# Motorised pan-tilt mirror for theatre spotlights

**Who and why**
- Theatres, halls and churches own fixed spotlights. They want to re-aim the beam from the lighting desk without buying new lights.
- We sell through stage-lighting dealers, who fit and repair the unit with ordinary hand tools.
- Volume: 1,500 a year. Factory cost aim: 220 euros.

**Must fit**
- The spotlight's colour frame slot: frames 158.8 mm square, slots 6 to 9 mm deep, 127 mm clear beam opening. It goes in without tools.
- One cable for supply and data: 24 V and DMX512 on four-pin XLR (IEC 61076-2-103), with an outlet to chain the next unit. At most 17 W.

**Targets**
- Pan at least 200°. Mirror tilt at least 40° with the beam unobstructed.
- Full pan in 2.5 s, full tilt in 1.5 s.
- Mirror steps of 0.05° or finer, so slow fades look smooth.
- Holds its aim with the spotlight in any attitude while powered, and finds its own position at switch-on.
- Mass at most 2 kg.
- At most 340 x 260 mm in plan and 310 mm out from the slot, in any setting.
- Light that misses the mirror must be kept off the house, adjustable by hand.
- Address set and read on the unit.

**Loads and surroundings**
- Indoors, air up to 40 °C, in front of a hot lamp.
- A 50 N push by hand on the moving head, and 50 N while the mirror is wiped, must leave nothing bent.
- It hangs over people. A second, independent suspension must catch it after a drop of up to 200 mm.

## Design

## What the brief asks of the structure

The slot holds only the first 158.8 mm of whatever slides in, so everything else overhangs. Three loads matter: 50 N on the head, the unit's own weight in any attitude, and the jerk on the safety rope. The motors have little to lift, since only the glass, its holder and the tilt motor must move. Heights below are from the plate's back; distances are from the pan axis.

## Where the pan axis can live

| Choice | Option | Verdict |
|---|---|---|
| Pan support | Ring bearing round the beam | Needs a bearing of more than 127 mm bore and a drive to turn it. Loses on cost |
| | Column beside the beam, hooked over the mirror | Uses a motor's own bearings. **Chosen** |
| Drive | Geared DC motor with encoder | 1° of gear play in tilt moves the beam by 2°, or 350 mm at 10 m. Loses |
| | Stepper with 3:1 belt | Finer steps and more torque than needed, for two pulleys, a belt and bearings on each axis. Loses on cost |
| | Stepper, direct | 1.8°/64 = 0.028° a step. **Chosen** |
| Arm | Die casting | A tool of, say, 30,000 euros adds 20 euros to each of the first year's units. Loses |
| | Folded sheet | No tool of its own. **Chosen** |

## Glass, hook and arch

The glass is an oval of 177.8 x 152.4 x 2, chemically toughened, with a 0.1 mm polyester film on its back. At 45° it projects 126 mm along the beam's 127. Its lower edge sweeps √(35.1² + 88.9²) = 95.6 mm round the tilt axis, so an axis at height 134 keeps it 38 mm above the plate's back.

Toward the column the glass reaches 85 mm at the ends of pan; the column starts at 93. With the mirror steep, the glass's edge also swings in between hook and column. That is why the arm is arched there instead of solid. The hook is 43 mm wide, just enough for a 42 mm motor, and the glass passes its corners with 4 mm to spare.

## Two motors, no gears

Both are NEMA 17 steppers giving 0.28 N m at 0.4 A. Torque follows current.

| Axis | Asked, worst attitude | At rest | Moving, 0.30 A |
|---|---|---|---|
| Tilt | 0.109 kg × 9.81 × 0.034 m for the glass and its film, plus 0.006 for the carrier = 0.042 N m | 0.13 N m at 0.19 A | 0.2 N m |
| Pan | about 0.05 N m (estimate), plus about 0.01 to speed up | 0.157 N m at 0.22 A | 0.2 N m |

Pan covers 230° at a mean 115°/s, and tilt 57.3° at 57.3°/s.

A 50 N push at the tilt axis acts 45 mm from the pan motor's front bearing. It loads that bearing with 50 × (45 + 38.5)/38.5 = 108 N and the 5 mm shaft with 2,250/12.3 = 183 MPa; the yield of its steel has to come from the motor's maker. The carrier is L-shaped and brings the glass's centre back between the tilt motor's two bearings, so a push there needs no fork with a second bearing; one at the rim may.

Each axis has a 6.35 mm stop spacer on one motor screw, 1° outside the working travel. The controller finds home against it, which saves switches and encoders.

The hubs have round bores. A lock screw on the shaft's flat takes the torque, and a set screw stands at a right angle to it.

## The yoke's narrow fold

The yoke's arm is only 26 mm wide at the fold, because its back edge is also a pan stop. A push of 50 N on the tilt motor's rear end, 48 mm away, gives 2,400/(26 × 2²/6) = 139 MPa. Aluminium 5052 yields at 193 and would leave little margin, so the yoke is S355 steel.

## A column that must not twist

A sideways push on the head twists the column with 50 N × 121.5 mm = 6.1 N m. An open channel of 2 mm sheet this size would turn about 5° over its height. The electronics chassis therefore closes the fourth side and screws to both cheeks near the top. It still draws out toward the head for repair.

## Holding on to the spotlight

Two leaf springs press the plate against the slot's lip. The pair should give 105 N in a 6 mm slot and 33 N in a 9 mm one; the overhang asks 31 N at the worst aim. These are estimates.

The 2 mm rope loops round a foot spacer whose spigots sit in both cheeks, so it holds the arm even with the foot screws out. Estimated pull after a 200 mm drop is 1,450 N, and the rope breaks at 2,500. A snap hook small enough to stow here is usually rated near 1,000 N, so the rope ends in a screw link rated 2,000, whose nut is run home by hand. At mid-span the spacer sees 1,450 × 47/4 over 98 mm³ = 173 MPa, against a yield of 276.

## Stray light

As the mirror steepens, more of the beam passes it. A shield overhead, 247.7 x 228.6, catches that light. It slides 46 mm under two wing screws.

## Materials and processes at 1,500 a year

Plate and shield weigh about 0.38 kg in aluminium. In steel they would add 0.7 kg and break the 2 kg limit.

| Pieces | Material | Process and what it asks |
|---|---|---|
| Mounting plate | 5052-H32, 3 mm | Laser, bend, powder; holes close to folds drilled afterwards |
| Cheeks, shield seat, mirror carrier | 5052-H32, 2 mm | Laser, bend, powder; inside radius 2 |
| Chassis, light shield | 5052-H32, 1.2 mm | The same, radius 1.2; clinch nuts in the chassis, too thin to tap |
| Yoke | S355, 2 mm | Laser, bend, powder; inside radius 3 |
| Plate springs | Spring steel, 0.6 mm | Cut and formed from hardened strip, blackened |
| Hubs, foot and stop spacers | 6061-T6 | Turned from bar |
| Control and display cards | FR4 | Etched and soldered |

Bought: motors, glass, XLR sockets, display, buttons, connectors, rope and screw link, fasteners.

## Card and leads

The control card stands on the column's inner wall. Its three buttons, and a three-digit display on a small card of its own, look out at the side. Chopper drivers limit the current, so the card loses only about 1.6 W and has no heat sink. The XLR sockets are linked pin to pin, which keeps the chain's current off the card.

The tilt lead has a free loop of 165 mm, 25 more than pan needs, tied at each end in a silicone sleeve. A nylon strip covers the arch's edge where the loop leans on it.

## Assembly and service

1. Fit card, display and nuts to the chassis, and sockets to the control cheek.
2. Join the cheeks over the foot spacers and shield seat; add the pan motor and its stop.
3. Rivet the springs to the plate, screw the arm between its flanges, and slide the chassis in.
4. Build the yoke with its hub and tilt motor, and push it onto the pan shaft.
5. Screw the tilt hub to the carrier, bond the glass with silicone between two tapes, and push it on.
6. Plug in and tie the tilt lead, then fit shield and rope.

Four screws and a lead clip free the chassis, with the mirror upright.

## Check against the brief

| Target | Verdict |
|---|---|
| Slot, 127 mm opening | Width and opening met, and it slides in by hand; spring grip in a 9 mm slot, 33 N against 31, is too close for an estimate: rework the spring's rise, then test |
| Pan 200° | Met, 230° |
| Clear tilt 40° | To be tested: of 57.3°, the shield takes the beam in the last 5 to 9°, and near the lower stop the plate catches part of it. Work out where that ends: it may take 57.3 − 9 − 40 = 8.3° at most |
| 2.5 s and 1.5 s | 2 s and 1 s by design; to be tested |
| Step 0.05° | 0.028° as commanded; how evenly the mirror follows is to be tested |
| Holds aim, finds home | Torque about three times the need; homing to be tested |
| 2 kg | Met, about 1.75 kg: motors 0.67, plate and shield 0.38, the rest 0.7 |
| 340 x 260 x 310 mm | Met: 306 x 229 x 277 with shield out, over the wing screws |
| 24 V, DMX, chaining | Met: all four pins run on to the outlet |
| 17 W | 15.3 W estimated with both axes sweeping, but missed while one speeds up at 0.36 A: 6.9 × 1.44 + 6.9 + 1.6 = 18.4 W. The controller must cap it at 0.30 A; to be tested |
| 40 °C air, hot lamp | Motor case 76 °C estimated in air of 40 °C, and its plug bears 85; the lamp's heat must still be added, then tested |
| 50 N on head | Missed: plate about 185 MPa with weight included, chassis tab about 186; yield is typically 193, but ASTM B209 guarantees only 160. Both need thicker sheet |
| 50 N wiping | Missed: 72 MPa in the carrier at mid-glass, but the plate is loaded as in the line above, and 50 N on the side away from the hub would put 210 MPa in the carrier and bend it, and 50 × 105.7/12.3 = 430 in the tilt shaft where it enters the hub. The carrier needs thicker sheet, the shaft a stronger steel or a second bearing; until then the glass's unbacked rim, tips included, must be held by hand. A snapped tip would fall on people, so the glass is chemically toughened and carries a splinter-holding film on its back; the bond through that film is to be tested hot |
| Safety catch | Missed for the head: the rope doesn't catch it, and only the grip of two screws holds each hub on its shaft. Both screws of each hub must seat in recesses drilled in its shaft, which has to be worked out again for the 50 N push and for wiping. Rope, link and arm are to be tested in a drop; rig with no more than 200 mm of slack |
| Stray light | To be tested on a spotlight |
| Address on the unit | Met: three buttons, three digits for 1 to 512 |
| Ordinary tools | Met, except that a broken glass or spring is replaced together with its carrier or plate. A safety rope's ferrules have to be swaged, so the spare rope comes ready swaged, with an eye at each end and its own link: it loops round the spacer through its own eye, and the link goes on last |
| 220 euros | Not costed, and must be before release; folded sheet, direct drive and homing on stops serve it |

A trade-off I accept: without power, the mirror can sink against a stop. Two points stay open. 50 N on the shield has twice the lever and can bend the plate, which the thicker sheet must allow for. At steep tilt the glass catches only part of the beam; the buyer must say whether that will do.

## Still to do

The model that follows doesn't have the recessed shafts, thicker sheet, reworked springs or 0.30 A cap yet. The first four points hold up its release.

1. Work out the recessed shafts for the 50 N push and for wiping, then settle them with the motor's maker.
2. Drop the unit 200 mm on its rope and link, with the new hub fixing.
3. Press the tips of the toughened glass with 50 N while its carrier is clamped, and test its bond hot.
4. Work out the thickness of plate, chassis tab and carrier, and the springs' rise to suit; then cost the unit.
5. Pull the spare rope to 1,450 N, looped through its own eye; this can follow later.

design.py (build123d, millimetres) builds the pieces and their assembly, and ends with product, the parts list, where each made piece names the folder of its shop programs. Its other words: bodies: what moves as one, the first standing still; joins: how the copies of a body hold; joints: a tree, each at 0 in the pose drawn; after: joints that move first; holds_by: the pair that keeps a setting, or hand, or load; flexible: thin and springy; stops: copies that meet at the end of a range; cables: drawn only; order: each copy with the way it comes from, and how far; show: about six seconds of the product at work; stands: false if it is held, hung or bolted down; mounted: what a wall, door or bench holds; comes_out: pulls right out; in_place: wound, tied or threaded where it sits; yearly: how many are made in a year; spec: the ratings, loads, sizes and flows of such a product; drives: what moves each axis; tools: tool points with their payload. Part 1 of 2:

FILE: design.py
"""A two-axis moving mirror that slides into a theatre spotlight's colour frame slot and steers its beam."""
from math import cos, hypot, radians, sin, tan

from build123d import *

# Heights are from the plate's back, x from the pan axis toward the column; the controls face -y.
# Every fold but the plate's, the yoke's and the springs' has an inside radius of one thickness.
sheet, thin = 2, 1.2
seam = 0.4                                      # room at a folded edge for the brake's scatter and the powder coat
m2_clear, m3_clear, m4_clear = 2.4, 3.4, 4.5
countersink_d = 5.8                             # 90 degree seat for ISO 7046 M3 heads
clinch = {3: (4.2, 6.3, 1.5), 4: (5.4, 7.9, 2)}  # hole, body and height of the self-clinching nuts

# Mounting plate: fits the 160 mm (6.25 inch) colour frame slot
plate_l, plate_w, plate_t, plate_r = 260, 158.8, 3, 13
aperture_d, frame_hole_d, frame_hole_pitch = 127, 5, 120
flange_l, flange_h, flange_r, flange_fold = 96, 17.5, 3, 4
foot_xs, foot_z = (103, 141.5), 10.5
foot_d, foot_edge, foot_thread, foot_drill = 10, 0.4, 10, 13
foot_spigot_d, foot_spigot_l, foot_hole = 7, 1.8, 7.3

# Plate springs, for slots 6 to 9 deep: the pair presses with 105 to 33 N, and the overhang asks 31 N at the worst aim
spring_w, spring_t, spring_r, spring_rise = 11.5, 0.6, 4, 8
spring_tip, spring_crest, spring_heel, spring_end = -86, (-2, 6), 38, 78
rivet_xs, rivet_d, rivet_hole, rivet_head, rivet_head_h = (49.5, 72.5), 3, 3.2, 5.2, 1.2

# Arm
back_x, front_x, arm_w, arm_top = 150, 93, 51, 265.5
back_top, back_r = 196, 89
arch_z, arch_r, hook_w, hook_z = 185.5, 80, 43, 174
big_hole, big_hole_d = (90, 236.5), 25.4
small_hole, small_hole_d = (57, 242), 19
notch_x, notch_z = 114.5, (38.5, 98)
control_screws = [(110, 26.5), (110, 184.5)]
far_screws = [(101.5, 186), (138, 186)]
clip_at, clip_reach, clip_turn, clip_bore, clip_w, clip_t = (103, 221), 11, 20, 6, 9, 1
cheek_tie, cheek_tie_lean = (21, 236), 25
strip_wall, strip_leg, strip_angle = 1.2, 5, 40  # covers the far arch's edge where the tilt lead leans on it

# Shield and its seat
shield_l, shield_w, spine_w, wing_angle = 247.7, 228.6, 53, 30
wing_facets = [(0, 18), (7, 33), (70, 95)]      # in from the end, down from the fold
wing_edge_l = 77
wing_screw_x, slot_pitch, slot_travel, slot_from_back = 70, 25.4, 46, 21.5
seat_l, seat_leg, seat_screw_pitch, seat_screw_z = 24, 16.5, 12, 255

# Chassis: the column's inner wall, with its control face and two lids. With its four screws and the lead clip undone
# and the mirror upright, it draws out toward the head, card and all.
chassis_z, chassis_face_x, relief = (18, 193), 119, 1.1
tab_z, tab_h, tab_end = 181, 10, 143            # takes the far cheek's two screws, just above the card
chassis_play = 0.6                              # between the cheeks: two folds' scatter and the coat
lid_hole, lid_hole_d = (113, 0), 19
button_zs, button_w, button_hole, button_axis, button_travel = (93.5, 80, 43), 4.2, 5.4, 4, 0.25
display_z, display_l, display_h, display_deep, digit_pitch = 61.5, 22.5, 14, 7.2, 7.5
display_lift, display_play = 1, 0.6

# Control card
card_l, card_w, card_t, card_r, card_z, card_gap = 152, 42, 1.6, 1.5, 104.5, 3
card_screw_pitch, post_d, post_hole = (145, 35), 4.35, 3
peg_pitch, peg_in, peg_hole = 7, 5.85, 1.5        # the switches' fixing legs
card_notch_l, card_notch_r = 25, 1              # takes the display card
motor_header_x, motor_header_y, inlet_header = 66, 7, (-69, -2)
header_pitch, header_l, header_w, header_h, plug_grip = 2.5, 12.4, 5.8, 7, 0.04  # JST XH, four ways

# Display card: stands in the control card's notch, on a right-angle header under that card
display_card_l, display_card_w, link_edge = 23, 19, 1.3
display_pin_pitch, display_rows, display_pin_l = 2.54, 7.62, 4  # 3361AS: two rows of six, without pin 6
link_ways, link_pitch, link_body, link_tail_in, link_tail_l, link_pin_l = 11, 2, 1.5, 3, 2.8, 4.2  # 2 mm pin header
card_pin_w, card_pin_hole = 0.5, 0.8

# Sockets: four-pin XLR, mounted from behind; their maker asks for a hole of 22 at least
xlr_x, xlr_zs, xlr_hole, xlr_screw_pitch, xlr_screw_hole = 132.5, (81.5, 54.5), 22.2, 19.8, 3.2
xlr_flange, xlr_body, xlr_deep, xlr_bore, xlr_insert, xlr_tail = 25, 21.8, 19, 19.3, 15.8, 4
xlr_male_bore = 16                              # IEC 61076-2-103: guides the female plug's 15.8 nose
xlr_pin_d, xlr_pin_r, xlr_pin_angles = 1.6, 3.8, (72, 147, -147, -72)
xlr_key_w, xlr_key_h, xlr_mouth = 1.6, 1.2, 0.5
latch_t, latch_top, latch_lean, latch_tab = 0.6, 10.5, 1, (9.5, 5.5)  # the tab leans away from an XLR plug's 19 shell

# Stepper motors: NEMA 17, four M3 on a 31 square, pilot 22 x 2, shaft 5 with a flat
motor_w, motor_corner, motor_pitch, motor_thread = 42, 5, 31, 4.5
front_cap_l, stack_l, rear_cap_l, stack_chamfer = 9.5, 25.5, 12, 7.5
lap_w, lap_l, lap_t = 25, 2, 1.4
pilot_d, pilot_h, pilot_hole = 22, 2, 22.3
shaft_d, shaft_l, shaft_flat, flat_l = 5, 12, 2, 8
stack_seams, stack_seam = 12, 0.3               # the laminations show at the stack's corners
stator_bore, stator_room, pole_w, shoe_w, shoe_t, air_gap = 26, 36, 4, 8.6, 1.2, 0.15
coil_w, coil_end, cap_room_d, cap_room = 10.4, 3, 37.6, 4
bearing_d, bearing_w, bearing_split, rotor_teeth, magnet_l = 16, 5, 8.5, 50, 2
socket_w, socket_h, socket_out = 16, 6, 5       # JST PH, six ways

# Head
tilt_z = 134
hub_d, hub_l, hub_gap, hub_edge, hub_screw_pitch = 25.4, 9, 1, 0.4, 18
spigot_d, spigot_l, spigot_hole = 7.7, 1.8, 8
hub_bore, hub_pilot = 5.02, 3.5                 # bored +0.015/0: 0.02 to 0.047 of play on a shaft of 5 0/-0.012
lock_screw_angle, lock_screw_l = -35, 12        # on the shaft's flat
set_screw_angle, set_screw_l = 55, 10
stop_d, stop_l, stop_bore = 6.35, 12, 3.2
yoke_face, yoke_front, yoke_disc_d = 26.5, 22, 32
yoke_fold = 3                                   # inside radius, the least for S355
leg_back, leg_down, leg_r, leg_top_r = 35, 22, 6, 10
tie_x, tie_z, tie_lean, tie_w, tie_t = 27, -12, 35, 2.5, 1
carrier_l, carrier_w, carrier_drop = 82.5, 41.3, 32.5
ear_heel, ear_finger = 20.5, 24.7
mirror_l, mirror_w, mirror_t = 177.8, 152.4, 2.1  # 2 of glass and 0.1 of splinter film
tape_l, tape_w, tape_t, tape_pitch = 70, 6, 0.5, 33  # two strips that set the depth of its silicone bed
dab_d, dab_pitch = 18, 25                       # the silicone

# Travel: pan from facing away from the column, tilt from the plate's plane; the stops stand just outside.
# The glass rests on its stop at 25; in the last 5 to 9 degrees before the other stop the shield takes the beam.
pan_travel, tilt_low, tilt_travel, overtravel = 230, 25, 57.3, 1
pan_now, tilt_now = 39, 47

# Leads and safety rope
lead_d, wire_d, power_wire_d, rope_d = 3, 1.3, 1.8, 2
sleeve_d, sleeve_l = 5, 12                      # cushions the tilt lead under each tie
pear_wire, pear_bow, pear_eye, pear_span, pear_nut, ferrule_l, ferrule_wall = 5, 10.5, 5.5, 28.5, 8, 10, 1.2  # the rope's screw link

# Worked out from the above
arm_in = arm_w / 2 - sheet
inner_arch_r = (front_x - hook_w / 2) / 2
flange_in = arm_w / 2 + seam
foot_end = arm_in + foot_spigot_l
plate_end = back_x - plate_l
aperture_x = plate_end + plate_w / 2
spring_y = (plate_w - spring_w) / 2
rivet_places = [(x, side * spring_y) for side in (-1, 1) for x in rivet_xs]
shield_back = wing_screw_x + slot_from_back + slot_travel
wing_l = (shield_w - spine_w) / 2 / cos(radians(wing_angle))
seat_screws = [(wing_screw_x + side * seat_screw_pitch / 2, seat_screw_z) for side in (-1, 1)]
card_x = front_x + thin + card_gap
card_top = card_x + card_t
card_screws = [(u * card_screw_pitch[0] / 2, v * card_screw_pitch[1] / 2) for u in (-1, 1) for v in (-1, 1)]
card_posts = card_screws + [(0, v * card_screw_pitch[1] / 2) for v in (-1, 1)]
display_x = display_z - card_z
card_notch_y = arm_in - display_deep - card_t
link_xs = [(k - (link_ways - 1) / 2) * link_pitch for k in range(link_ways)]
link_y = -(display_h / 2 + display_lift + card_t + link_pitch / 2)
display_card_y = link_y - link_edge + display_card_w / 2
display_pins = {n: ((n - 3.5 if n < 7 else 9.5 - n) * display_pin_pitch, (-1 if n < 7 else 1) * display_rows / 2) for n in range(1, 13) if n != 6}
xlr_screws = [(side * xlr_screw_pitch / 2,) * 2 for side in (-1, 1)]
motor_l = front_cap_l + stack_l + rear_cap_l
motor_holes = [(u * motor_pitch / 2, v * motor_pitch / 2) for u, v in ((1, 1), (-1, 1), (-1, -1), (1, -1))]
stack_end = -front_cap_l - stack_l
bearing_zs = (cap_room - front_cap_l, stack_end - cap_room - bearing_w)
socket_z = stack_end - lap_l - socket_h / 2 - 1
yoke_top = hook_z - hub_gap - hub_l - tilt_z
ear_y = yoke_face + sheet + hub_gap + hub_l
hub_shoulder = shaft_l - sheet - hub_gap
stop_circle = hypot(*motor_holes[0])
pan_stop_edge = stop_circle * cos(radians(pan_travel / 2 + overtravel - 45)) - stop_d / 2
LOW, HIGH = (Align.CENTER, Align.CENTER, Align.MIN), (Align.CENTER, Align.CENTER, Align.MAX)


def folded(plane, corners, t, r=None):
    """The section of a folded sheet, from the corners of its middle line."""
    with BuildLine() as middle:
        FilletPolyline(*corners, radius=(r or t) + t / 2)
    with BuildSketch(plane) as section:
        trace(middle.line, line_width=t)
    return section.sketch


def tie_slots():
    """Two slots for a cable tie that holds the tilt lead to a sheet."""
    with BuildSketch() as slots:
        with GridLocations(sleeve_d + tie_t + 0.9, 0, 2, 1):
            RectangleRounded(sheet, tie_w + 1, 0.4)
    return slots.sketch


# ---------------------------------------------------------------- plate
def make_mounting_plate():
    root = flange_in + plate_t + flange_fold
    with BuildPart() as plate:
        with BuildSketch():
            with Locations((back_x - plate_l / 2, 0)):
                RectangleRounded(plate_l, plate_w, plate_r)
            with Locations((aperture_x, 0)):
                Circle(aperture_d / 2, mode=Mode.SUBTRACT)
                with GridLocations(frame_hole_pitch, frame_hole_pitch, 2, 2):
                    Circle(frame_hole_d / 2, mode=Mode.SUBTRACT)
            with Locations((back_x - flange_l / 2, 0)):
                Rectangle(flange_l, 2 * root, mode=Mode.SUBTRACT)
            with Locations((back_x - flange_l - plate_t / 2, 0)):
                SlotCenterToCenter(2 * root + plate_t, plate_t, rotation=90, mode=Mode.SUBTRACT)
        extrude(amount=plate_t)
        with Locations(*[Pos(*at) * Rot(180, 0, 0) for at in rivet_places]):  # the back lies flat in the slot
            CounterSinkHole(rivet_hole / 2, rivet_head / 2, plate_t, 90)
        for side in (-1, 1):
            y = side * (flange_in + plate_t / 2)
            corners = [(side * (root + plate_t), plate_t / 2), (y, plate_t / 2), (y, flange_h)]
            extrude(folded(Plane.YZ.offset(back_x - flange_l), corners, plate_t, flange_fold), amount=flange_l, dir=(1, 0, 0))
        fillet(plate.edges().filter_by(Axis.Y).group_by(Axis.Z)[-1], flange_r)
        with BuildSketch(Plane.XZ):
            with Locations(*[(x, foot_z) for x in foot_xs]):
                Circle(m4_clear / 2)
        extrude(amount=root, both=True, mode=Mode.SUBTRACT)
    return plate.part


def make_plate_spring():
    low, high = spring_t / 2, spring_t / 2 + spring_rise
    corners = [(spring_end, low), (spring_heel, low), (spring_crest[1], high), (spring_crest[0], high), (spring_tip, low)]
    with BuildPart() as spring:
        extrude(folded(Plane.XZ, corners, spring_t, spring_r), amount=spring_w / 2, both=True)
        with Locations(*[(x, 0) for x in rivet_xs]):
            Hole(rivet_hole / 2)
    return spring.part


def make_foot_spacer():  # its spigots lie in the cheeks, so the safety rope keeps hold of the arm without the foot screws
    with BuildPart() as spacer:
        Cylinder(foot_d / 2, 2 * arm_in)
        chamfer(spacer.edges().filter_by(GeomType.CIRCLE), foot_edge)
        Cylinder(foot_spigot_d / 2, 2 * foot_end)
        ends = spacer.edges().filter_by(GeomType.CIRCLE).sort_by(Axis.Z)
        chamfer([ends[0], ends[-1]], foot_edge)
        with BuildSketch(Plane.XZ):
            floor, core = foot_end - foot_drill, 3.3 / 2
            Polygon((0, foot_end), (0, floor - core / tan(radians(59))), (core, floor), (core, foot_end - foot_thread),
                    (2, foot_end - foot_thread), (2, foot_end), align=None)
            mirror(about=Plane.XZ)
        revolve(axis=Axis.Z, mode=Mode.SUBTRACT)
    return spacer.part


# ---------------------------------------------------------------- arm
def cheek_outline():
    """The hooked side of the arm, down to the fold of its foot."""
    fold = hook_z + 2 * sheet
    crown = (arch_r - hook_w / 2, arm_top)
    shoulder = (wing_screw_x + seat_l / 2, arm_top)
    with BuildSketch() as outline:
        with BuildLine():
            Polyline((front_x, arch_z), (front_x, 0), (back_x, 0), (back_x, back_top))
            RadiusArc((back_x, back_top), shoulder, -back_r)
            Line(shoulder, crown)
            RadiusArc(crown, (-hook_w / 2, arch_z), -arch_r)
            Polyline((-hook_w / 2, arch_z), (-hook_w / 2, fold), (hook_w / 2, fold), (hook_w / 2, arch_z))
            TangentArc((hook_w / 2, arch_z), (front_x, arch_z), tangent=(0, 1))
        make_face()
        for centre, d in ((big_hole, big_hole_d), (small_hole, small_hole_d)):
            with Locations(centre):
                Circle(d / 2, mode=Mode.SUBTRACT)
        with Locations(*[(x, foot_z) for x in foot_xs]):
            Circle(foot_hole / 2, mode=Mode.SUBTRACT)
    return outline.sketch


def cheek_foot(side):
    """Half of the pan motor's bracket, folded in from a cheek; the two halves close round the motor's pilot."""
    y, z = side * (arm_in + sheet / 2), hook_z + sheet / 2
    with BuildPart() as foot:
        extrude(folded(Plane.YZ, [(y, arch_z), (y, z), (side * seam, z)], sheet), amount=hook_w / 2, both=True)
        with Locations((0, 0, hook_z + sheet)):
            Hole(pilot_hole / 2, sheet)
            with Locations(*motor_holes):
                Hole(m3_clear / 2, sheet)
    return foot.part


def make_control_cheek():
    with BuildPart() as cheek:
        with BuildSketch(Plane.XZ.offset(arm_in)):
            add(cheek_outline())
            with Locations((front_x, notch_z[0])):
                Rectangle(notch_x - front_x, notch_z[1] - notch_z[0], align=Align.MIN, mode=Mode.SUBTRACT)
            with Locations(*[(xlr_x, z) for z in xlr_zs]):
                Circle(xlr_hole / 2, mode=Mode.SUBTRACT)
                with Locations(*xlr_screws):
                    Circle(xlr_screw_hole / 2, mode=Mode.SUBTRACT)
        extrude(amount=sheet, dir=(0, -1, 0))
        with Locations(*[outside(-1, x, z) for x, z in control_screws + seat_screws]):
            CounterSinkHole(m3_clear / 2, countersink_d / 2, sheet, 90)
        add(cheek_foot(-1))
    return cheek.part


def make_far_cheek():  # carries the column's back wall
    fold = back_x - 2 * sheet
    with BuildPart() as cheek:
        with BuildSketch(Plane.XZ.offset(-arm_in)):
            add(cheek_outline())
            with Locations((fold, 0)):
                Rectangle(2 * sheet, back_top, align=Align.MIN, mode=Mode.SUBTRACT)
            with Locations((back_x, back_top + sheet / 2)):
                SlotCenterToCenter(5 * sheet, sheet, mode=Mode.SUBTRACT)
            with Locations(clip_at):
                Circle(m4_clear / 2, mode=Mode.SUBTRACT)
            with Locations(Pos(*cheek_tie) * Rot(0, 0, -cheek_tie_lean)):
                add(tie_slots(), mode=Mode.SUBTRACT)
        extrude(amount=sheet, dir=(0, 1, 0))
        x, y = back_x - sheet / 2, arm_in + sheet / 2
        extrude(folded(Plane.XY, [(fold - sheet, y), (x, y), (x, seam - arm_in)], sheet), amount=back_top, dir=(0, 0, 1))
        with Locations(*[outside(1, x, z) for x, z in far_screws + seat_screws]):
            CounterSinkHole(m3_clear / 2, countersink_d / 2, sheet, 90)
        with Locations(*[outside(1, x, foot_z) for x in foot_xs]):
            Hole(foot_hole / 2, sheet)
        add(cheek_foot(1))
    return cheek.part


def outside(side, x, z):
    """A place on a cheek's outer face, looking out."""
    return Pos(x, side * arm_w / 2, z) * Rot(-90 * side, 0, 0)


def make_chassis():
    low, high = chassis_z
    wall, face, lid_end = front_x + thin / 2, arm_in - thin / 2, back_x - sheet - seam
    lid_half, edge = arm_in - 2 * thin - relief, 2 * thin + relief
    with BuildPart() as chassis:
        # inner wall and lids; warm air leaves by the gaps beside the lids
        corners = [(lid_end, low + thin / 2), (wall, low + thin / 2), (wall, high - thin / 2), (lid_end, high - thin / 2)]
        extrude(folded(Plane.XZ, corners, thin), amount=lid_half, both=True)
        # control face
        corners = [(wall, arm_in - chassis_play), (wall, -face), (chassis_face_x, -face)]
        extrude(folded(Plane.XY.offset(low + edge), corners, thin), amount=high - low - 2 * edge, dir=(0, 0, 1))
        # tab for the far cheek, between two reliefs: folded off the wall itself, since it carries the column's twist
        with BuildSketch(Plane.YZ.offset(front_x)):
            with Locations((arm_in, tab_z - thin / 2)):
                SlotCenterToCenter(2 * (chassis_play + 2 * thin), thin)
            with Locations((lid_half, tab_z)):
                Rectangle(edge, tab_h, align=Align.MIN)
        extrude(amount=thin, mode=Mode.SUBTRACT)
        corners = [(wall, lid_half), (wall, face - chassis_play), (tab_end, face - chassis_play)]
        extrude(folded(Plane.XY.offset(tab_z), corners, thin), amount=tab_h, dir=(0, 0, 1))
        with Locations((front_x, lid_half, high - edge)):
            Box(edge, edge, edge, align=Align.MIN, mode=Mode.SUBTRACT)
        with BuildSketch(Plane.XZ.offset(arm_in)):
            with Locations(*[(card_top + button_axis, z) for z in button_zs]):
                RectangleRounded(button_hole, button_hole, 0.4)
            with Locations((card_top + display_lift + display_h / 2, display_z)):
                RectangleRounded(display_h + 2 * display_play, display_l + 2 * display_play, 0.4)
            with Locations(*control_screws):
                Circle(clinch[3][0] / 2)
        extrude(amount=-thin, mode=Mode.SUBTRACT)
        with BuildSketch(Plane.XZ.offset(chassis_play - arm_in)):
            with Locations(*far_screws):
                Circle(clinch[3][0] / 2)
        extrude(amount=thin, mode=Mode.SUBTRACT)
        with BuildSketch(Plane.YZ.offset(front_x)):
            with Locations(*[(v, card_z + u) for u, v in card_screws]):
                Circle(m2_clear / 2)
        extrude(amount=thin, mode=Mode.SUBTRACT)
        with Locations((*lid_hole, high)):
            Hole(lid_hole_d / 2, thin)
    return chassis.part


def make_shield_seat():
    y, z = arm_in - sheet / 2, -sheet / 2
    with BuildPart() as seat:
        extrude(folded(Plane.YZ, [(-y, -seat_leg), (-y, z), (y, z), (y, -seat_leg)], sheet), amount=seat_l / 2, both=True)
        fillet(seat.edges().filter_by(Axis.Y).group_by(Axis.Z)[0], sheet)
        with GridLocations(0, slot_pitch, 1, 2):
            Hole(clinch[4][0] / 2, sheet)
        with BuildSketch(Plane.XZ):
            with Locations((0, seat_screw_z - arm_top)), GridLocations(seat_screw_pitch, 0, 2, 1):
                Circle(clinch[3][0] / 2)
        extrude(amount=arm_in, both=True, mode=Mode.SUBTRACT)
    return seat.part


def make_light_shield():
    a = radians(wing_angle)
    fold = (spine_w - thin * tan(a / 2)) / 2
    reach = wing_l - thin / 2 * tan(a / 2)
    y, z = fold + reach * cos(a), thin / 2 - reach * sin(a)
    with BuildPart() as shield:
        extrude(folded(Plane.YZ, [(-y, z), (-fold, thin / 2), (fold, thin / 2), (y, z)], thin), amount=shield_l / 2, both=True)
        for side in (-1, 1):
            with BuildSketch(Plane((0, side * spine_w / 2, thin), x_dir=(side, 0, 0), z_dir=(0, side * sin(a), cos(a)))):
                facets = [(shield_l / 2 - back, down) for back, down in wing_facets]
                Polygon(*facets, (wing_edge_l / 2, wing_l), (shield_l / 2, wing_l), align=None)
                mirror(about=Plane.YZ)
            extrude(amount=2 * thin, both=True, mode=Mode.SUBTRACT)
        with BuildSketch():
            with Locations((shield_l / 2 - slot_from_back - slot_travel / 2, 0)), GridLocations(0, slot_pitch, 1, 2):
                SlotCenterToCenter(slot_travel + 4 - m4_clear, m4_clear)
        extrude(amount=thin, mode=Mode.SUBTRACT)
    return shield.part


# ---------------------------------------------------------------- head
def make_hub():
    """Slides onto the shaft until the shaft's end meets the shoulder; the lock screw, on the flat, clocks it and takes the torque."""
    with BuildPart() as hub:
        Cylinder(hub_d / 2, hub_l, align=LOW)
        chamfer(hub.edges().filter_by(GeomType.CIRCLE), hub_edge)
        with Locations((0, 0, hub_l)):
            Cylinder(spigot_d / 2, spigot_l, align=LOW)
        chamfer(hub.edges().sort_by(Axis.Z)[-1], 0.3)
        Hole(hub_pilot / 2)
        with Locations(Rot(180, 0, 0)):
            CounterSinkHole(hub_bore / 2, hub_bore / 2 + hub_edge, hub_shoulder, 90)
        with GridLocations(hub_screw_pitch, 0, 2, 1):
            Hole(3 / 2)
        for angle, d in ((lock_screw_angle, 3), (set_screw_angle, 4)):
            with Locations(Pos(0, 0, hub_l / 2) * Rot(0, 0, angle) * Rot(0, 90, 0)):
                Cylinder(d / 2, hub_d, align=LOW, mode=Mode.SUBTRACT)
    return hub.part


def make_stop_spacer():
    with BuildPart() as spacer:
        Cylinder(stop_d / 2, stop_l, align=LOW)
        chamfer(spacer.edges().filter_by(GeomType.CIRCLE), 0.2)
        Hole(stop_bore / 2)
    return spacer.part


def make_yoke():
    """Its origin is where the two axes cross. The arm's front corner and its back edge are the pan stops."""
    fold_y, fold_z = yoke_face - yoke_fold, yoke_top - sheet - yoke_fold
    with BuildPart() as yoke:
        with BuildSketch(Plane.XY.offset(yoke_top - sheet)):
            Circle(yoke_disc_d / 2)
            with Locations((-yoke_front, -pan_stop_edge)):
                Rectangle(yoke_front + pan_stop_edge, fold_y + pan_stop_edge, align=Align.MIN)
            Circle(spigot_hole / 2, mode=Mode.SUBTRACT)
            with GridLocations(hub_screw_pitch, 0, 2, 1):
                Circle(m3_clear / 2, mode=Mode.SUBTRACT)
        extrude(amount=sheet)
        y, z = yoke_face + sheet / 2, yoke_top - sheet / 2
        bend = folded(Plane.YZ.offset(-yoke_front), [(fold_y - sheet, z), (y, z), (y, fold_z - sheet)], sheet, yoke_fold)
        extrude(bend, amount=yoke_front + pan_stop_edge, dir=(1, 0, 0))
        with BuildSketch(Plane.XZ.offset(-yoke_face)) as leg:
            with Locations((-yoke_front, -leg_down)):
                Rectangle(yoke_front + leg_back, leg_down + fold_z - sheet / 2, align=Align.MIN)
            fillet(leg.vertices().group_by(Axis.Y)[0], leg_r)
            fillet(leg.vertices().group_by(Axis.Y)[-1].sort_by(Axis.X)[-1], leg_top_r)
            Circle(pilot_hole / 2, mode=Mode.SUBTRACT)
            with Locations(*motor_holes):
                Circle(m3_clear / 2, mode=Mode.SUBTRACT)
            with Locations(Pos(tie_x, tie_z) * Rot(0, 0, -tie_lean)):
                add(tie_slots(), mode=Mode.SUBTRACT)
        extrude(amount=sheet, dir=(0, 1, 0))
    return yoke.part


def ear_step():
    """The corners of the right-angled step in the carrier's ear, whose two edges meet the tilt stop."""
    a = radians(tilt_low - overtravel)
    floor = (motor_pitch - stop_d) / 2
    wall = stop_circle * sin(radians(45 - tilt_travel - 2 * overtravel)) - stop_d / 2
    corners = [(carrier_w, floor - carrier_w), (ear_heel, floor - carrier_w), (ear_heel, floor), (wall, floor),
               (wall, ear_finger), (-carrier_w, ear_finger), (-carrier_w, carrier_w), (carrier_w, carrier_w)]
    return [(u * cos(a) - v * sin(a), u * sin(a) + v * cos(a)) for u, v in corners]


def make_mirror_carrier():
    y, z = ear_y + sheet / 2, sheet / 2 - carrier_drop
    with BuildPart() as carrier:
        extrude(folded(Plane.YZ, [(ear_y + sheet - carrier_l, z), (y, z), (y, ear_finger)], sheet), amount=carrier_w / 2, both=True)
        with BuildSketch(Plane.XZ.offset(-ear_y)):
            Polygon(*ear_step()[::-1], align=None)
            Circle(spigot_hole / 2)
            with GridLocations(0, hub_screw_pitch, 1, 2):
                Circle(m3_clear / 2)
        extrude(amount=sheet, dir=(0, 1, 0), mode=Mode.SUBTRACT)
        fillet(carrier.edges().filter_by(Axis.Z).group_by(Axis.Y)[0], 1)
    return carrier.part


def make_mirror():
    with BuildPart() as glass:
        with BuildSketch():
            Ellipse(mirror_l / 2, mirror_w / 2)
        extrude(amount=-mirror_t)
    return glass.part


def make_mirror_tape():
    with BuildPart() as tape:
        Box(tape_w, tape_l, tape_t, align=HIGH)
    return tape.part


def make_mirror_adhesive():
    with BuildPart() as dab:
        Cylinder(dab_d / 2, tape_t, align=HIGH)
    return dab.part


# ---------------------------------------------------------------- stepper motor: face on z = 0, shaft up, socket toward +x
def motor_laps(z):
    """The stator's four flats run on into the end caps."""
    with BuildSketch(Plane.XY.offset(z)) as laps:
        with PolarLocations((motor_w - lap_t) / 2, 4):
            Rectangle(lap_t, lap_w)
    return laps.sketch


def make_motor_front_cap():
    with BuildPart() as cap:
        with BuildSketch():
            RectangleRounded(motor_w, motor_w, motor_corner)
            with Locations(*motor_holes):
                Circle(3 / 2, mode=Mode.SUBTRACT)
        extrude(amount=-front_cap_l)
        Cylinder(pilot_d / 2, pilot_h, align=LOW)
        chamfer(cap.edges().sort_by(Axis.Z)[-1], 0.3)
        extrude(motor_laps(-front_cap_l), amount=lap_l, mode=Mode.SUBTRACT)
        with Locations((0, 0, -front_cap_l)):
            Cylinder(cap_room_d / 2, cap_room, align=LOW, mode=Mode.SUBTRACT)
            Cylinder(bearing_d / 2, cap_room + bearing_w, align=LOW, mode=Mode.SUBTRACT)
        Hole(bearing_split / 2 + 0.5)
    return cap.part


def make_motor_rear_cap():
    with BuildPart() as cap:
        with BuildSketch(Plane.XY.offset(stack_end)):
            RectangleRounded(motor_w, motor_w, motor_corner)
        extrude(amount=-rear_cap_l)
        chamfer(cap.edges().group_by(Axis.Z)[0], 0.5)
        extrude(motor_laps(stack_end), amount=-lap_l, mode=Mode.SUBTRACT)
        with Locations((0, 0, stack_end)):
            Cylinder(cap_room_d / 2, cap_room, align=HIGH, mode=Mode.SUBTRACT)
            Cylinder(bearing_d / 2, cap_room + bearing_w + 0.5, align=HIGH, mode=Mode.SUBTRACT)
        with Locations(Pos(0, 0, -motor_l) * Rot(180, 0, 0)):
            Cone(bearing_d / 2 - 1.2, bearing_d / 2, 1.2, align=HIGH, mode=Mode.SUBTRACT)
            Hole(bearing_split / 2)
            with Locations(*motor_holes):
                CounterBoreHole(3.2 / 2, 3, 2.5)
        with Locations((motor_w / 2, 0, socket_z)):
            Box(2 * socket_out, socket_w, socket_h, mode=Mode.SUBTRACT)
    return cap.part


def make_motor_stator():
    with BuildPart() as stator:
        with BuildSketch(Plane.XY.offset(-front_cap_l)) as lamination:
            Rectangle(motor_w, motor_w)
            chamfer(lamination.vertices(), stack_chamfer)
            RegularPolygon(stator_room / 2, 8, major_radius=False, rotation=22.5, mode=Mode.SUBTRACT)
            with PolarLocations(stator_bore / 2 + shoe_t, 8):
                Rectangle((stator_room - stator_bore) / 2, pole_w, align=(Align.MIN, Align.CENTER))
                Rectangle(2 * shoe_t, shoe_w, align=(Align.MAX, Align.CENTER))
            Circle(stator_bore / 2, mode=Mode.SUBTRACT)
            with Locations(*motor_holes):
                Circle(3.2 / 2, mode=Mode.SUBTRACT)
        extrude(amount=-stack_l)
        extrude(motor_laps(stack_end - lap_l), amount=stack_l + 2 * lap_l)
        with PolarLocations(motor_w / 2, 4):  # the welds that hold the stack together
            Box(0.6, 0.8, 2 * motor_l, mode=Mode.SUBTRACT)
        with Locations(*[(0, 0, stack_end + stack_l * (k + 1) / (stack_seams + 1)) for k in range(stack_seams)]):
            with PolarLocations((motor_w - stack_chamfer) * cos(radians(45)), 4, start_angle=45):
                Box(stack_seam, 2 * stack_chamfer, stack_seam, mode=Mode.SUBTRACT)
    return stator.part


def make_motor_coil():
    with BuildPart() as coil:
        with BuildSketch(Plane.YZ.offset(stator_bore / 2 + shoe_t)):
            with Locations((0, -front_cap_l - stack_l / 2)):
                RectangleRounded(coil_w, stack_l + 2 * coil_end, coil_end)
                Rectangle(pole_w, stack_l, mode=Mode.SUBTRACT)
        extrude(amount=(stator_room - stator_bore) / 2 - shoe_t - 0.2)
    return coil.part


def make_motor_rotor():
    r, half = stator_bore / 2 - air_gap, (stack_l - magnet_l) / 2
    with BuildPart() as rotor:
        with Locations((0, 0, shaft_l)):
            Cylinder(shaft_d / 2, shaft_l - bearing_zs[1], align=HIGH)
        chamfer(rotor.edges().filter_by(GeomType.CIRCLE), 0.3)
        with Locations((shaft_flat, 0, shaft_l - flat_l)):
            Box(1, shaft_d, shaft_l, align=(Align.MIN, Align.CENTER, Align.MIN), mode=Mode.SUBTRACT)
        with Locations((0, 0, bearing_zs[0])):
            Cylinder(3.5, stack_l + 2 * cap_room, align=HIGH)
        with Locations((0, 0, stack_end + half)):
            Cylinder(r - 2, magnet_l, align=LOW)
        for z, turn in ((stack_end, 0), (-front_cap_l - half, 180 / rotor_teeth)):
            with BuildSketch(Plane.XY.offset(z)):
                Circle(r)
                with PolarLocations(r, rotor_teeth, start_angle=turn):
                    Rectangle(1.4, 0.9, mode=Mode.SUBTRACT)
            extrude(amount=half)
    return rotor.part


def make_ring(outer, bore, height):
    with BuildPart() as ring:
        Cylinder(outer / 2, height, align=LOW)
        Hole(bore / 2)
    return ring.part


def make_motor_socket():
    with BuildPart() as socket:
        Box(2 * socket_out, socket_w, socket_h)
        with Locations((socket_out, 0, 0)):
            Box(2 * socket_out, socket_w - 2.2, socket_h - 2, mode=Mode.SUBTRACT)
            with Locations((0, 0, -socket_h / 2)):
                Box(2 * socket_out, 3, 2, mode=Mode.SUBTRACT)
    return socket.part


def make_motor_plug():
    with BuildPart() as plug:
        Box(socket_out + 2, socket_w - 2.2 + plug_grip, socket_h - 2 + plug_grip, align=(Align.MIN, Align.CENTER, Align.CENTER))
        with Locations((0, 0, 1 - socket_h / 2)):  # key
            Box(socket_out + 2, 2.8, 1.6, align=(Align.MIN, Align.CENTER, Align.CENTER))
    return plug.part


# ---------------------------------------------------------------- control card: x up the column, y toward the controls
def make_control_card():
    with BuildPart() as card:
        with BuildSketch():
            RectangleRounded(card_l, card_w, card_r)
            with Locations(*card_posts):
                Circle(post_hole / 2, mode=Mode.SUBTRACT)
            with Locations(*[(z - card_z, card_w / 2 - peg_in) for z in button_zs]), GridLocations(peg_pitch, 0, 2, 1):
                Circle(peg_hole / 2, mode=Mode.SUBTRACT)
            with Locations((display_x, card_notch_y)):
                RectangleRounded(card_notch_l, card_w, card_notch_r, align=(Align.CENTER, Align.MIN), mode=Mode.SUBTRACT)
            with Locations(*[(display_x + x, card_notch_y - link_tail_in) for x in link_xs]):
                Circle(card_pin_hole / 2, mode=Mode.SUBTRACT)
        extrude(amount=card_t)
    return card.part


def make_display_card():
    """Its origin lies under the display's middle, and x runs the way the figures are read."""
    with BuildPart() as card:
        with BuildSketch():
            with Locations((0, display_card_y)):
                Rectangle(display_card_l, display_card_w)
            with Locations(*display_pins.values(), *[(x, link_y) for x in link_xs]):
                Circle(card_pin_hole / 2, mode=Mode.SUBTRACT)
        extrude(amount=card_t)
    return card.part


def make_display_header():
    """Lies under the control card, its front flush with the floor of the notch."""
    with BuildPart() as header:
        Box(link_ways * link_pitch, link_body, link_pitch, align=(Align.CENTER, Align.MAX, Align.MAX))
        with Locations(*[(x, -link_tail_in, -link_pitch / 2) for x in link_xs]):
            Box(card_pin_w, link_tail_in + link_pin_l, card_pin_w, align=(Align.CENTER, Align.MIN, Align.CENTER))
            with Locations((0, 0, -card_pin_w / 2)):
                Box(card_pin_w, card_pin_w, link_tail_l + (link_pitch + card_pin_w) / 2, align=LOW)
    return header.part


def make_card_post():  # the four at the corners are screwed, the two in the middle only bear
    with BuildPart() as post:
        Cylinder(post_d / 2, card_gap, align=HIGH)
        Cylinder(post_hole / 2 - 0.1, card_t - 0.2, align=LOW)
        Hole(2 / 2)
    return post.part


def make_switch():
    with BuildPart() as switch:
        Box(7.3, 6, 7.4, align=(Align.CENTER, Align.MAX, Align.MIN))
        with Locations((0, 0, button_axis)):
            Box(2.5, 2 * (2 + button_travel), 2.5, mode=Mode.SUBTRACT)
    return switch.part


def make_button():
    with BuildPart() as button:
        with BuildSketch(Plane.XZ.offset(-0.5)):
            with Locations((0, button_axis)):
                RectangleRounded(button_w, button_w, 0.5)
        extrude(amount=-5)
        chamfer(button.edges().group_by(Axis.Y)[-1], 0.3)
        with Locations((0, 0, button_axis)):
            Box(2.4, 4, 2.4)
    return button.part


def display_segments():
    """Three figures of seven bars and a point."""
    with BuildSketch(Plane.XZ) as bars:
        with Locations((0.3, display_h / 2)), GridLocations(digit_pitch, 0, 3, 1):
            with GridLocations(0, 4, 1, 3):
                Rectangle(3, 0.8)
            with GridLocations(4.2, 4, 2, 2):
                Rectangle(0.8, 3.4)
            with Locations((-3.5, -4.2)):
                Circle(0.45)
    return bars.sketch


def make_display_segments():
    with BuildPart() as segments:
        with Locations((0, -1, display_h / 2)):
            Box(display_l - 1, 1, display_h - 2, align=(Align.CENTER, Align.MAX, Align.CENTER))
        extrude(display_segments(), amount=1)
    return segments.part


def make_display():
    with BuildPart() as display:
        Box(display_l, display_deep, display_h, align=(Align.CENTER, Align.MAX, Align.MIN))
        add(make_display_segments(), mode=Mode.SUBTRACT)
        with BuildSketch(Plane((0, -display_deep, display_h / 2), x_dir=(-1, 0, 0), z_dir=(0, 1, 0))):
            with Locations(*display_pins.values()):
                Circle(card_pin_w / 2)
        extrude(amount=-display_pin_l)
    return display.part


def make_header():
    """Open toward +z; the slot in its wall keys the plug."""
    with BuildPart() as header:
        Box(header_w, header_l, header_h, align=LOW)
        with Locations((0, 0, 2)):
            Box(header_w - 1.6, header_l - 1.6, header_h, align=LOW, mode=Mode.SUBTRACT)
            with Locations((-header_w / 2, 0, 0)):
                Box(2, 3, header_h, align=LOW, mode=Mode.SUBTRACT)
    return header.part


def make_card_plug():
    with BuildPart() as plug:
        with Locations((0, 0, 2)):
            Box(header_w - 1.6 + plug_grip, header_l - 1.6 + plug_grip, header_h + 0.5, align=LOW)
            with Locations((0.8 - header_w / 2, 0, 0)):
                Box(1.4, 2.8, header_h + 0.5, align=LOW)
    return plug.part


# ---------------------------------------------------------------- XLR sockets: the cheek's inner face is z = 0, the mouth looks up
def xlr_pins(female):
    """Pins 1 to 4; the two sockets are mirror images."""
    return [(xlr_pin_r * cos(radians(a)), xlr_pin_r * sin(radians(a)) * (1 if female else -1)) for a in xlr_pin_angles]


def make_xlr_socket(female):
    with BuildPart() as socket:
        with BuildSketch():
            RectangleRounded(xlr_flange, xlr_flange, 2)
        extrude(amount=-2.5)
        with Locations(*xlr_screws):
            Cylinder(2.6, 9, align=HIGH)
            Hole(2.2 / 2, 9)
        with Locations((0, 0, -xlr_deep)):
            Cylinder(xlr_body / 2, xlr_deep + sheet + xlr_mouth, align=LOW)
        chamfer(socket.edges().sort_by(Axis.Z)[-1], 0.4)
        with Locations((0, 0, 4 - xlr_deep)):
            Cylinder((xlr_bore if female else xlr_male_bore) / 2, xlr_deep, align=LOW, mode=Mode.SUBTRACT)
            if female:
                Cylinder(xlr_insert / 2, xlr_deep + sheet - 4, align=LOW)
        with Locations(((xlr_insert if female else xlr_male_bore) / 2, 0, 4 - xlr_deep)):  # the male's key, the female's keyway
            if female:
                Box(2 * xlr_key_h, xlr_key_w + 0.4, xlr_deep, align=LOW, mode=Mode.SUBTRACT)
            else:
                Box(2 * xlr_key_h, xlr_key_w, xlr_deep - 4, align=LOW)
        with Locations(*xlr_pins(female)):
            Hole(xlr_pin_d / 2)
        if female:
            add(make_xlr_latch(), mode=Mode.SUBTRACT)
    return socket.part


def make_xlr_contact(length):
    with BuildPart() as contact:
        with Locations((0, 0, -xlr_deep - xlr_tail)):
            Cylinder(xlr_pin_d / 2, length, align=LOW)
        chamfer(contact.edges().sort_by(Axis.Z)[-1], 0.4)
    return contact.part


def make_xlr_latch():
    x = (xlr_bore + latch_t) / 2
    corners = [(x, -10), (x, sheet + 2 * xlr_mouth), (x + latch_lean, latch_top + latch_t / 2)]
    with BuildPart() as latch:
        extrude(folded(Plane.XZ, corners, latch_t), amount=2, both=True)
        with Locations((x, 0, -10)):
            Box(latch_t, 5, 3, align=HIGH)
        with BuildSketch(Plane.XY.offset(latch_top)):
            with Locations((x + latch_lean - latch_t + latch_tab[1] / 2, 0)):
                SlotOverall(*latch_tab, rotation=90)
        extrude(amount=0.8)
    return latch.part


# ---------------------------------------------------------------- small bought parts
def cross_recess(top, d):
    with BuildPart() as recess:
        for turn in (0, 90):
            with BuildSketch(Plane.XZ.rotated((0, 0, turn))):
                Polygon((-0.55 * d, top), (-0.15 * d, top - 0.5 * d), (0.15 * d, top - 0.5 * d), (0.55 * d, top), align=None)
            extrude(amount=0.11 * d, both=True)
    return recess.part


def make_pan_screw(d, length):
    head, high = {2: (4, 1.6), 2.9: (5.5, 2.4), 3: (5.6, 2.4), 4: (8, 3.1)}[d]
    with BuildPart() as screw:
        Cylinder(head / 2, high, align=LOW)
        fillet(screw.edges().sort_by(Axis.Z)[-1], 0.6 * high)
        Cylinder(d / 2, length, align=HIGH)
        chamfer(screw.edges().sort_by(Axis.Z)[0], 0.12 * d)
        add(cross_recess(high, d), mode=Mode.SUBTRACT)
    return screw.part


def make_sunk_screw(length):
    with BuildPart() as screw:
        with BuildSketch(Plane.XZ):
            rim = countersink_d / 2 - 2.75
            Polygon((0, 0), (0, -length), (1.2, -length), (1.5, 0.3 - length), (1.5, 1.5 - countersink_d / 2), (2.75, -rim), (2.75, 0), align=None)
        revolve(axis=Axis.Z)
        add(cross_recess(0, 3), mode=Mode.SUBTRACT)
    return screw.part


def make_set_screw():
    with BuildPart() as screw:
        Cylinder(4 / 2, set_screw_l, align=HIGH)
        chamfer(screw.edges().sort_by(Axis.Z)[0], 0.5)
        with BuildSketch():
            RegularPolygon(1, 6, major_radius=False)
        extrude(amount=-2.5, mode=Mode.SUBTRACT)
    return screw.part


def make_wing_screw():
    with BuildPart() as screw:
        Cone(4, 3.2, 3.8, align=LOW)
        Cylinder(4 / 2, 8, align=HIGH)
        chamfer(screw.edges().sort_by(Axis.Z)[0], 0.5)
        with BuildSketch(Plane.XZ):
            with BuildLine():
                Polyline((4.4, 7.8), (2.6, 3.8), (2.6, 0.8), (4, 0.8), (8.4, 5.6))
                ThreePointArc((8.4, 5.6), (8, 9.2), (4.4, 7.8))
            make_face()
            mirror(about=Plane.YZ)
        extrude(amount=0.9, both=True)
    return screw.part


def make_clinch_nut(d):
    shank, body, high = clinch[d]
    with BuildPart() as nut:
        Cylinder(body / 2, high, align=LOW)
        Cylinder(shank / 2, 0.9, align=HIGH)
        Hole(d / 2)
    return nut.part


def make_lock_nut():
    with BuildPart() as nut:
        with BuildSketch():
            RegularPolygon(7 / 2, 6, major_radius=False)
        extrude(amount=3.2)
        Cylinder(3.3, 5, align=LOW)
        Hole(4 / 2)
    return nut.part


def make_rivet():
    """As set: the countersunk head flush with the plate's back, the tail domed over the spring."""
    grip = plate_t + spring_t
    with BuildPart() as rivet:
        with BuildSketch(Plane.XZ):
            with BuildLine():
                TangentArc((0, rivet_head_h), (rivet_head / 2, 0), tangent=(1, 0))
                Polyline((rivet_head / 2, 0), (rivet_d / 2, 0), (rivet_d / 2, (rivet_head - rivet_d) / 2 - grip),
                         (rivet_head / 2, -grip), (0, -grip), (0, rivet_head_h))
            make_face()
        revolve(axis=Axis.Z)
    return rivet.part


def make_grommet(hole_d, t):
    with BuildPart() as grommet:
        Cylinder(hole_d / 2 + 1.2, t + 3)
        Hole(hole_d / 2 - 2)
        fillet(grommet.edges().filter_by(GeomType.CIRCLE), 0.7)
        with BuildSketch():
            Circle(hole_d)
            Circle(hole_d / 2, mode=Mode.SUBTRACT)
        extrude(amount=t / 2, both=True, mode=Mode.SUBTRACT)
    return grommet.part


def make_lead_clip():
    r = clip_bore / 2 + clip_t
    with BuildPart() as clip:
        with BuildSketch(Plane.XZ):
            with Locations((-clip_w / 2, 0)):
                Rectangle(clip_w / 2 + clip_reach, 2 * clip_t, align=Align.MIN)
            with Locations((clip_reach, r)):
                Circle(r)
                Circle(clip_bore / 2, mode=Mode.SUBTRACT)
        extrude(amount=clip_w / 2, both=True)
        Hole(m4_clear / 2)
    return clip.part


def make_cable_tie():
    """Round a lead's sleeve, which lies along z, and through the sheet beside it; its head is behind the sheet."""
    back = sleeve_d / 2 + sheet
    with BuildPart() as tie:
        with BuildSketch():
            for more, mode in ((tie_t, Mode.ADD), (0, Mode.SUBTRACT)):
                Circle(sleeve_d / 2 + more, mode=mode)
                Rectangle(sleeve_d + 2 * more, back + more, align=(Align.CENTER, Align.MAX), mode=mode)
        extrude(amount=tie_w / 2, both=True)
        with Locations((0, -back, 0)):
            Box(4.5, 3.5, 4.5, align=(Align.CENTER, Align.MAX, Align.CENTER))
    return tie.part


def make_edge_strip():
    """A round-nosed channel, pressed onto the hook's back edge from just above its fold and bent up the arch."""
    start, width = (hook_w / 2, 0, hook_z + 2.5 * sheet), sheet + 2 * strip_wall
    with BuildPart() as strip:
        with BuildLine(Plane.XZ) as edge:
            Line(start[::2], (hook_w / 2, arch_z))
            CenterArc((front_x - inner_arch_r, arch_z), inner_arch_r, 180, -strip_angle)
        with BuildSketch(Plane(start)):
            Circle(width / 2)
            Rectangle(strip_leg, width, align=(Align.MAX, Align.CENTER))
            Rectangle(strip_leg, sheet, align=(Align.MAX, Align.CENTER), mode=Mode.SUBTRACT)
        sweep(path=edge.wire())
    return strip.part


def make_screw_link():
    """Pear-shaped: the wide bow's centre is the origin, the narrow end takes the rope and lies along +x."""
    lean = (pear_bow - pear_eye) / pear_span
    up = (1 - lean ** 2) ** 0.5
    bow, eye = (pear_bow * lean, pear_bow * up), (pear_span + pear_eye * lean, pear_eye * up)
    gate = Vector(eye) - Vector(bow)
    with BuildPart() as link:
        with BuildLine() as path:
            ThreePointArc(bow, (-pear_bow, 0), (bow[0], -bow[1]))
            Line((bow[0], -bow[1]), (eye[0], -eye[1]))
            ThreePointArc((eye[0], -eye[1]), (pear_span + pear_eye, 0), eye)
            Line(eye, bow)
        with BuildSketch(Plane(Vector(bow) + gate * 0.2, z_dir=gate)):  # the nut that closes it
            RegularPolygon(pear_nut / 2, 6, major_radius=False)
        extrude(amount=gate.length / 2)
        with BuildSketch(Plane(path.wire() @ 0, z_dir=path.wire() % 0)):
            Circle(pear_wire / 2)
        sweep(path=path.wire())
    return link.part


def make_ferrule():
    with BuildPart() as ferrule:
        with BuildSketch(Plane.YZ):
            SlotCenterToCenter(rope_d, rope_d + 2 * ferrule_wall, rotation=90)
            SlotCenterToCenter(rope_d, rope_d, rotation=90, mode=Mode.SUBTRACT)
        extrude(amount=ferrule_l / 2, both=True)
    return ferrule.part

# ---------------------------------------------------------------- places
FRAME = Pos(0, 0, rope_d + 0.2)
PAN = FRAME * Pos(0, 0, tilt_z) * Rot(0, 0, pan_now)
TILT = PAN * Rot(0, tilt_now, 0)
CARD = FRAME * Plane((card_x, 0, card_z), x_dir=(0, 0, 1), z_dir=(1, 0, 0)).location
FLIP = Rot(180, 0, 0)
motors = [FRAME * Pos(0, 0, hook_z + sheet) * FLIP, PAN * Pos(0, yoke_face, 0) * Rot(-90, 0, 0)]
hubs = [PAN * Pos(0, 0, yoke_top + hub_l) * FLIP, TILT * Plane((0, ear_y - hub_l, 0), x_dir=(0, 0, 1), z_dir=(0, 1, 0)).location]
rotors = [hub * Pos(0, 0, -sheet - hub_gap) * Rot(0, 0, lock_screw_angle) for hub in hubs]
stop_holes = [motor_holes[0], motor_holes[3]]
stops = [motor * Pos(*hole, sheet) for motor, hole in zip(motors, stop_holes)]
motor_screws = [motor * Pos(*hole, sheet) for motor, stop in zip(motors, stop_holes) for hole in motor_holes if hole != stop]
motor_sockets = [motor * Pos(motor_w / 2, 0, socket_z) for motor in motors]
hub_screws = [hub * Pos(side * hub_screw_pitch / 2, 0, hub_l + sheet) for hub in hubs for side in (-1, 1)]
lock_screws = [hub * Rot(0, 0, lock_screw_angle) * Pos(shaft_flat + lock_screw_l, 0, hub_l / 2) * Rot(0, 90, 0) for hub in hubs]
set_screws = [hub * Rot(0, 0, set_screw_angle) * Pos(shaft_d / 2 + set_screw_l, 0, hub_l / 2) * Rot(0, 90, 0) for hub in hubs]
tapes = [TILT * Pos(side * tape_pitch / 2, 0, -carrier_drop) for side in (-1, 1)]
sunk = [(-1, control_screws, thin), (1, far_screws, thin + chassis_play), (-1, seat_screws, sheet), (1, seat_screws, sheet)]
sunk_screws = [FRAME * outside(side, x, z) for side, places, _ in sunk for x, z in places]
small_nuts = [FRAME * outside(side, x, z) * Pos(0, 0, -sheet - t) * FLIP for side, places, t in sunk for x, z in places]
foot_screws = [FRAME * outside(side, x, foot_z) * Pos(0, 0, seam + plate_t) for x in foot_xs for side in (-1, 1)]
wing_screws = [FRAME * Pos(wing_screw_x, side * slot_pitch / 2, arm_top + thin) for side in (-1, 1)]
sockets = [FRAME * outside(-1, xlr_x, z) * Pos(0, 0, -sheet) for z in xlr_zs]
socket_screws = [socket * Pos(*at, sheet) for socket in sockets for at in xlr_screws]
switches = [CARD * Pos(z - card_z, card_w / 2, card_t) for z in button_zs]
DISPLAY = CARD * Pos(display_x, arm_in, card_t + display_lift)
DISPLAY_CARD = DISPLAY * Plane((0, -display_deep - card_t, display_h / 2), x_dir=(-1, 0, 0), z_dir=(0, 1, 0)).location
headers = [CARD * Pos(*inlet_header, card_t)] + [
    CARD * Pos(motor_header_x - header_h, side * motor_header_y, card_t + header_w / 2) * Rot(0, 90, 0) for side in (1, -1)]
CLIP = FRAME * outside(1, *clip_at) * Pos(0, 0, -sheet) * FLIP * Rot(0, 0, clip_turn)
LID_GROMMET = FRAME * Pos(*lid_hole, chassis_z[1] - thin / 2)
CHEEK_GROMMET = FRAME * outside(1, *big_hole) * Pos(0, 0, -sheet / 2)
ties = [PAN * Pos(tie_x, yoke_face + sheet + sleeve_d / 2, tie_z) * Rot(0, tie_lean, 0),
        FRAME * Pos(cheek_tie[0], (arm_w + sleeve_d) / 2, cheek_tie[1]) * Rot(0, cheek_tie_lean, 0)]
LINK = FRAME * Pos(53, 1, 10) * Rot(22, -8, 0)
ferrules = [FRAME * Pos(foot_xs[0] - 19, 16, foot_z - 2) * Rot(0, -10, 0), Pos(88, -15, rope_d + ferrule_wall) * Rot(0, 0, -100)]

if __name__ == "__main__":
    spring, rivet, foot_spacer, stop_spacer, hub = make_plate_spring(), make_rivet(), make_foot_spacer(), make_stop_spacer(), make_hub()
    front_cap, rear_cap, stator, coil, rotor = make_motor_front_cap(), make_motor_rear_cap(), make_motor_stator(), make_motor_coil(), make_motor_rotor()
    outer_ring, inner_ring = make_ring(bearing_d, bearing_split + 0.1, bearing_w), make_ring(bearing_split, shaft_d, bearing_w)
    wave_washer, tie_screw, motor_socket, motor_plug = make_ring(bearing_d - 0.4, 11, 0.5), make_pan_screw(3, 39), make_motor_socket(), make_motor_plug()
    m2x5, m3x6, m3x8, m3x18 = make_pan_screw(2, 5), make_pan_screw(3, 6), make_pan_screw(3, 8), make_pan_screw(3, 18)
    m4x10, m4x12, tapping_screw = make_pan_screw(4, 10), make_pan_screw(4, 12), make_pan_screw(2.9, 9.5)
    sunk_screw, set_screw, wing_screw, m3_nut, m4_nut = make_sunk_screw(6), make_set_screw(), make_wing_screw(), make_clinch_nut(3), make_clinch_nut(4)
    post, switch, button, header, card_plug = make_card_post(), make_switch(), make_button(), make_header(), make_card_plug()
    lock_screw, tape, dab = make_pan_screw(3, lock_screw_l), make_mirror_tape(), make_mirror_adhesive()
    pin, contact, ferrule, tie = make_xlr_contact(20), make_xlr_contact(12), make_ferrule(), make_cable_tie()
    sleeve = make_ring(sleeve_d, lead_d, sleeve_l)
    assembly = Compound(children=[
        FRAME * make_mounting_plate(),  # Mounting plate-1
        *[FRAME * Pos(0, side * spring_y, plate_t) * spring for side in (-1, 1)],  # Plate spring
        *[FRAME * Pos(*at, plate_t + spring_t) * rivet for at in rivet_places],  # Rivet
        FRAME * make_control_cheek(),  # Control cheek-1
        FRAME * make_far_cheek(),  # Far cheek-1
        FRAME * make_chassis(),  # Chassis-1
        FRAME * Pos(wing_screw_x, 0, arm_top) * make_shield_seat(),  # Shield seat-1
        *[FRAME * Pos(x, 0, foot_z) * Rot(90, 0, 0) * foot_spacer for x in foot_xs],  # Foot spacer
        *[place * m4x12 for place in foot_screws],  # Foot screw
        *[place * sunk_screw for place in sunk_screws],  # Cheek screw
        *[place * m3_nut for place in small_nuts],  # Cheek nut
        *[place * Pos(0, 0, -thin - sheet) * FLIP * m4_nut for place in wing_screws],  # Seat nut
        FRAME * Pos(shield_back - shield_l / 2, 0, arm_top) * make_light_shield(),  # Light shield-1
        *[place * Rot(0, 0, 10) * wing_screw for place in wing_screws],  # Wing screw
        *[motor * front_cap for motor in motors],  # Motor front cap
        *[motor * stator for motor in motors],  # Motor stator
        *[motor * Rot(0, 0, 45 * k) * coil for motor in motors for k in range(8)],  # Motor coil
        *[motor * rear_cap for motor in motors],  # Motor rear cap
        *[motor * Pos(*hole, 2.5 - motor_l) * FLIP * tie_screw for motor in motors for hole in motor_holes],  # Motor tie screw
        *[motor * Pos(0, 0, z) * outer_ring for motor in motors for z in bearing_zs],  # Motor bearing outer ring
        *[motor * Pos(0, 0, z) * inner_ring for motor in motors for z in bearing_zs],  # Motor bearing inner ring
        *[motor * Pos(0, 0, bearing_zs[1] - 0.5) * wave_washer for motor in motors],  # Motor wave washer
        *[place * rotor for place in rotors],  # Motor rotor
        *[place * motor_socket for place in motor_sockets],  # Motor socket
        *[place * motor_plug for place in motor_sockets],  # Motor plug
        *[place * m3x6 for place in motor_screws],  # Motor screw
        *[place * stop_spacer for place in stops],  # Stop spacer
        *[place * Pos(0, 0, stop_l) * m3x18 for place in stops],  # Stop screw
        hubs[0] * hub,  # Pan hub-1
        hubs[1] * hub,  # Tilt hub-1
        *[place * m3x8 for place in hub_screws],  # Hub screw
        *[place * lock_screw for place in lock_screws],  # Lock screw
        *[place * set_screw for place in set_screws],  # Set screw
        PAN * make_yoke(),  # Yoke-1
        *[place * tie for place in ties],  # Cable tie
        *[place * Pos(0, 0, -sleeve_l / 2) * sleeve for place in ties],  # Lead sleeve
        FRAME * Pos(0, arm_in + sheet / 2, 0) * make_edge_strip(),  # Edge strip-1
        TILT * make_mirror_carrier(),  # Mirror carrier-1
        *[place * tape for place in tapes],  # Mirror tape
        *[TILT * Pos(0, k * dab_pitch, -carrier_drop) * dab for k in (-1, 0, 1)],  # Mirror adhesive
        TILT * Pos(0, 0, -carrier_drop - tape_t) * make_mirror(),  # Mirror-1
        CARD * make_control_card(),  # Control card-1
        *[CARD * Pos(*at) * post for at in card_posts],  # Card post
        *[CARD * Pos(*at, -card_gap - thin) * FLIP * m2x5 for at in card_screws],  # Card screw
        *[place * switch for place in switches],  # Switch
        switches[0] * button,  # Red button-1
        switches[1] * button,  # Black button-1
        switches[2] * button,  # Blue button-1
        CARD * Pos(display_x, card_notch_y) * make_display_header(),  # Display header-1
        DISPLAY_CARD * make_display_card(),  # Display card-1
        DISPLAY * make_display(),  # Display-1
        DISPLAY * make_display_segments(),  # Display segments-1
        headers[0] * header,  # Inlet header-1
        *[place * header for place in headers[1:]],  # Motor header
        *[place * card_plug for place in headers],  # Card plug
        sockets[0] * make_xlr_socket(False),  # Input socket-1
        *[sockets[0] * Pos(*at) * pin for at in xlr_pins(False)],  # Input pin
        sockets[1] * make_xlr_socket(True),  # Output socket-1
        *[sockets[1] * Pos(*at) * contact for at in xlr_pins(True)],  # Output contact
        sockets[1] * make_xlr_latch(),  # Output latch-1
        *[place * tapping_screw for place in socket_screws],  # Socket screw
        LID_GROMMET * make_grommet(lid_hole_d, thin),  # Lid grommet-1
        CHEEK_GROMMET * make_grommet(big_hole_d, sheet),  # Cheek grommet-1
        CLIP * make_lead_clip(),  # Lead clip-1
        CLIP * Pos(0, 0, -sheet) * FLIP * m4x10,  # Clip screw-1
        CLIP * Pos(0, 0, 2 * clip_t) * make_lock_nut(),  # Clip nut-1
        LINK * make_screw_link(),  # Screw link-1
        *[place * ferrule for place in ferrules],  # Ferrule
    ])


# ---------------------------------------------------------------- product
def point(place, *at):
    return [round(v, 3) for v in (place * Pos(*at)).position] if at else [round(v, 3) for v in place.position]


def way(place, x=0, y=0, z=1):
    return [round(v, 5) for v in (place * Pos(x, y, z)).position - place.position]


def via(body, place, at, direction=None):
    return [body, point(place, *at)] + ([way(place, *direction)] if direction else [])


def copies(name, *numbers):
    return [f"{name}-{n}" for n in numbers]


def put(names, place, direction=(0, 0, 1), travel=30):
    return {"put": names if isinstance(names, list) else [names], "from": way(place, *direction), "travel": travel}


def driven(name, places, *numbers):
    """Screws and nuts, each along its own axis."""
    return [put(f"{name}-{n}", places[n - 1], travel=22) for n in numbers]


def motor_case(n):
    return (copies("Motor front cap", n) + copies("Motor stator", n) + copies("Motor rear cap", n) + copies("Motor socket", n)
            + copies("Motor wave washer", n) + copies("Motor coil", *range(8 * n - 7, 8 * n + 1))
            + copies("Motor tie screw", *range(4 * n - 3, 4 * n + 1)) + copies("Motor bearing outer ring", 2 * n - 1, 2 * n))


def motor_shaft(n):
    return copies("Motor rotor", n) + copies("Motor bearing inner ring", 2 * n - 1, 2 * n)


def made(folder, material="aluminium 5052-H32", finish="#2a2a2b paint"):
    return {"folder": folder, "material": material, "finish": finish}


def bought(name, finish, material, grams, **more):
    return {"bought": name, "finish": finish, "material": material, "grams": grams, **more}


def thread(male, d, pitch, start, end, at=(0, 0)):
    return {"male": male, "d": d, "pitch": pitch, "from": [*at, start], "to": [*at, end]}


STEPPER = "stepper motor NEMA 17, 42 x 47, shaft 5 0/-0.012 x 12 with a flat 8 long, 1.8 deg, bipolar 12 V 0.4 A 30 ohm, 0.28 N m"
SWITCH = "right-angle tactile switch Omron B3F-3152 with B32 key top, 24 V 50 mA"
LED = "three-digit LED display 3361AS, 0.36 inch, red, common cathode, 11 pins in two rows 7.62 apart, 2 V 10 mA"
XLR_IN, XLR_OUT = "XLR panel socket, 4-pin male, 50 V 6 A", "XLR panel socket, 4-pin female with latch, 50 V 6 A"
BLACK, buttons = "blackened steel", ["Red button-1", "Black button-1", "Blue button-1"]
mirror_bed = copies("Mirror tape", 1, 2) + copies("Mirror adhesive", 1, 2, 3)
button_names = ["red button", "black button", "blue button"]
pan_range = [-pan_travel / 2 - pan_now, pan_travel / 2 - pan_now]
tilt_range = [tilt_low - tilt_now, round(tilt_low + tilt_travel - tilt_now, 1)]
plug_top, tail = header_h + 2.5, -xlr_deep - xlr_tail
clip_axis = clip_bore / 2 + clip_t
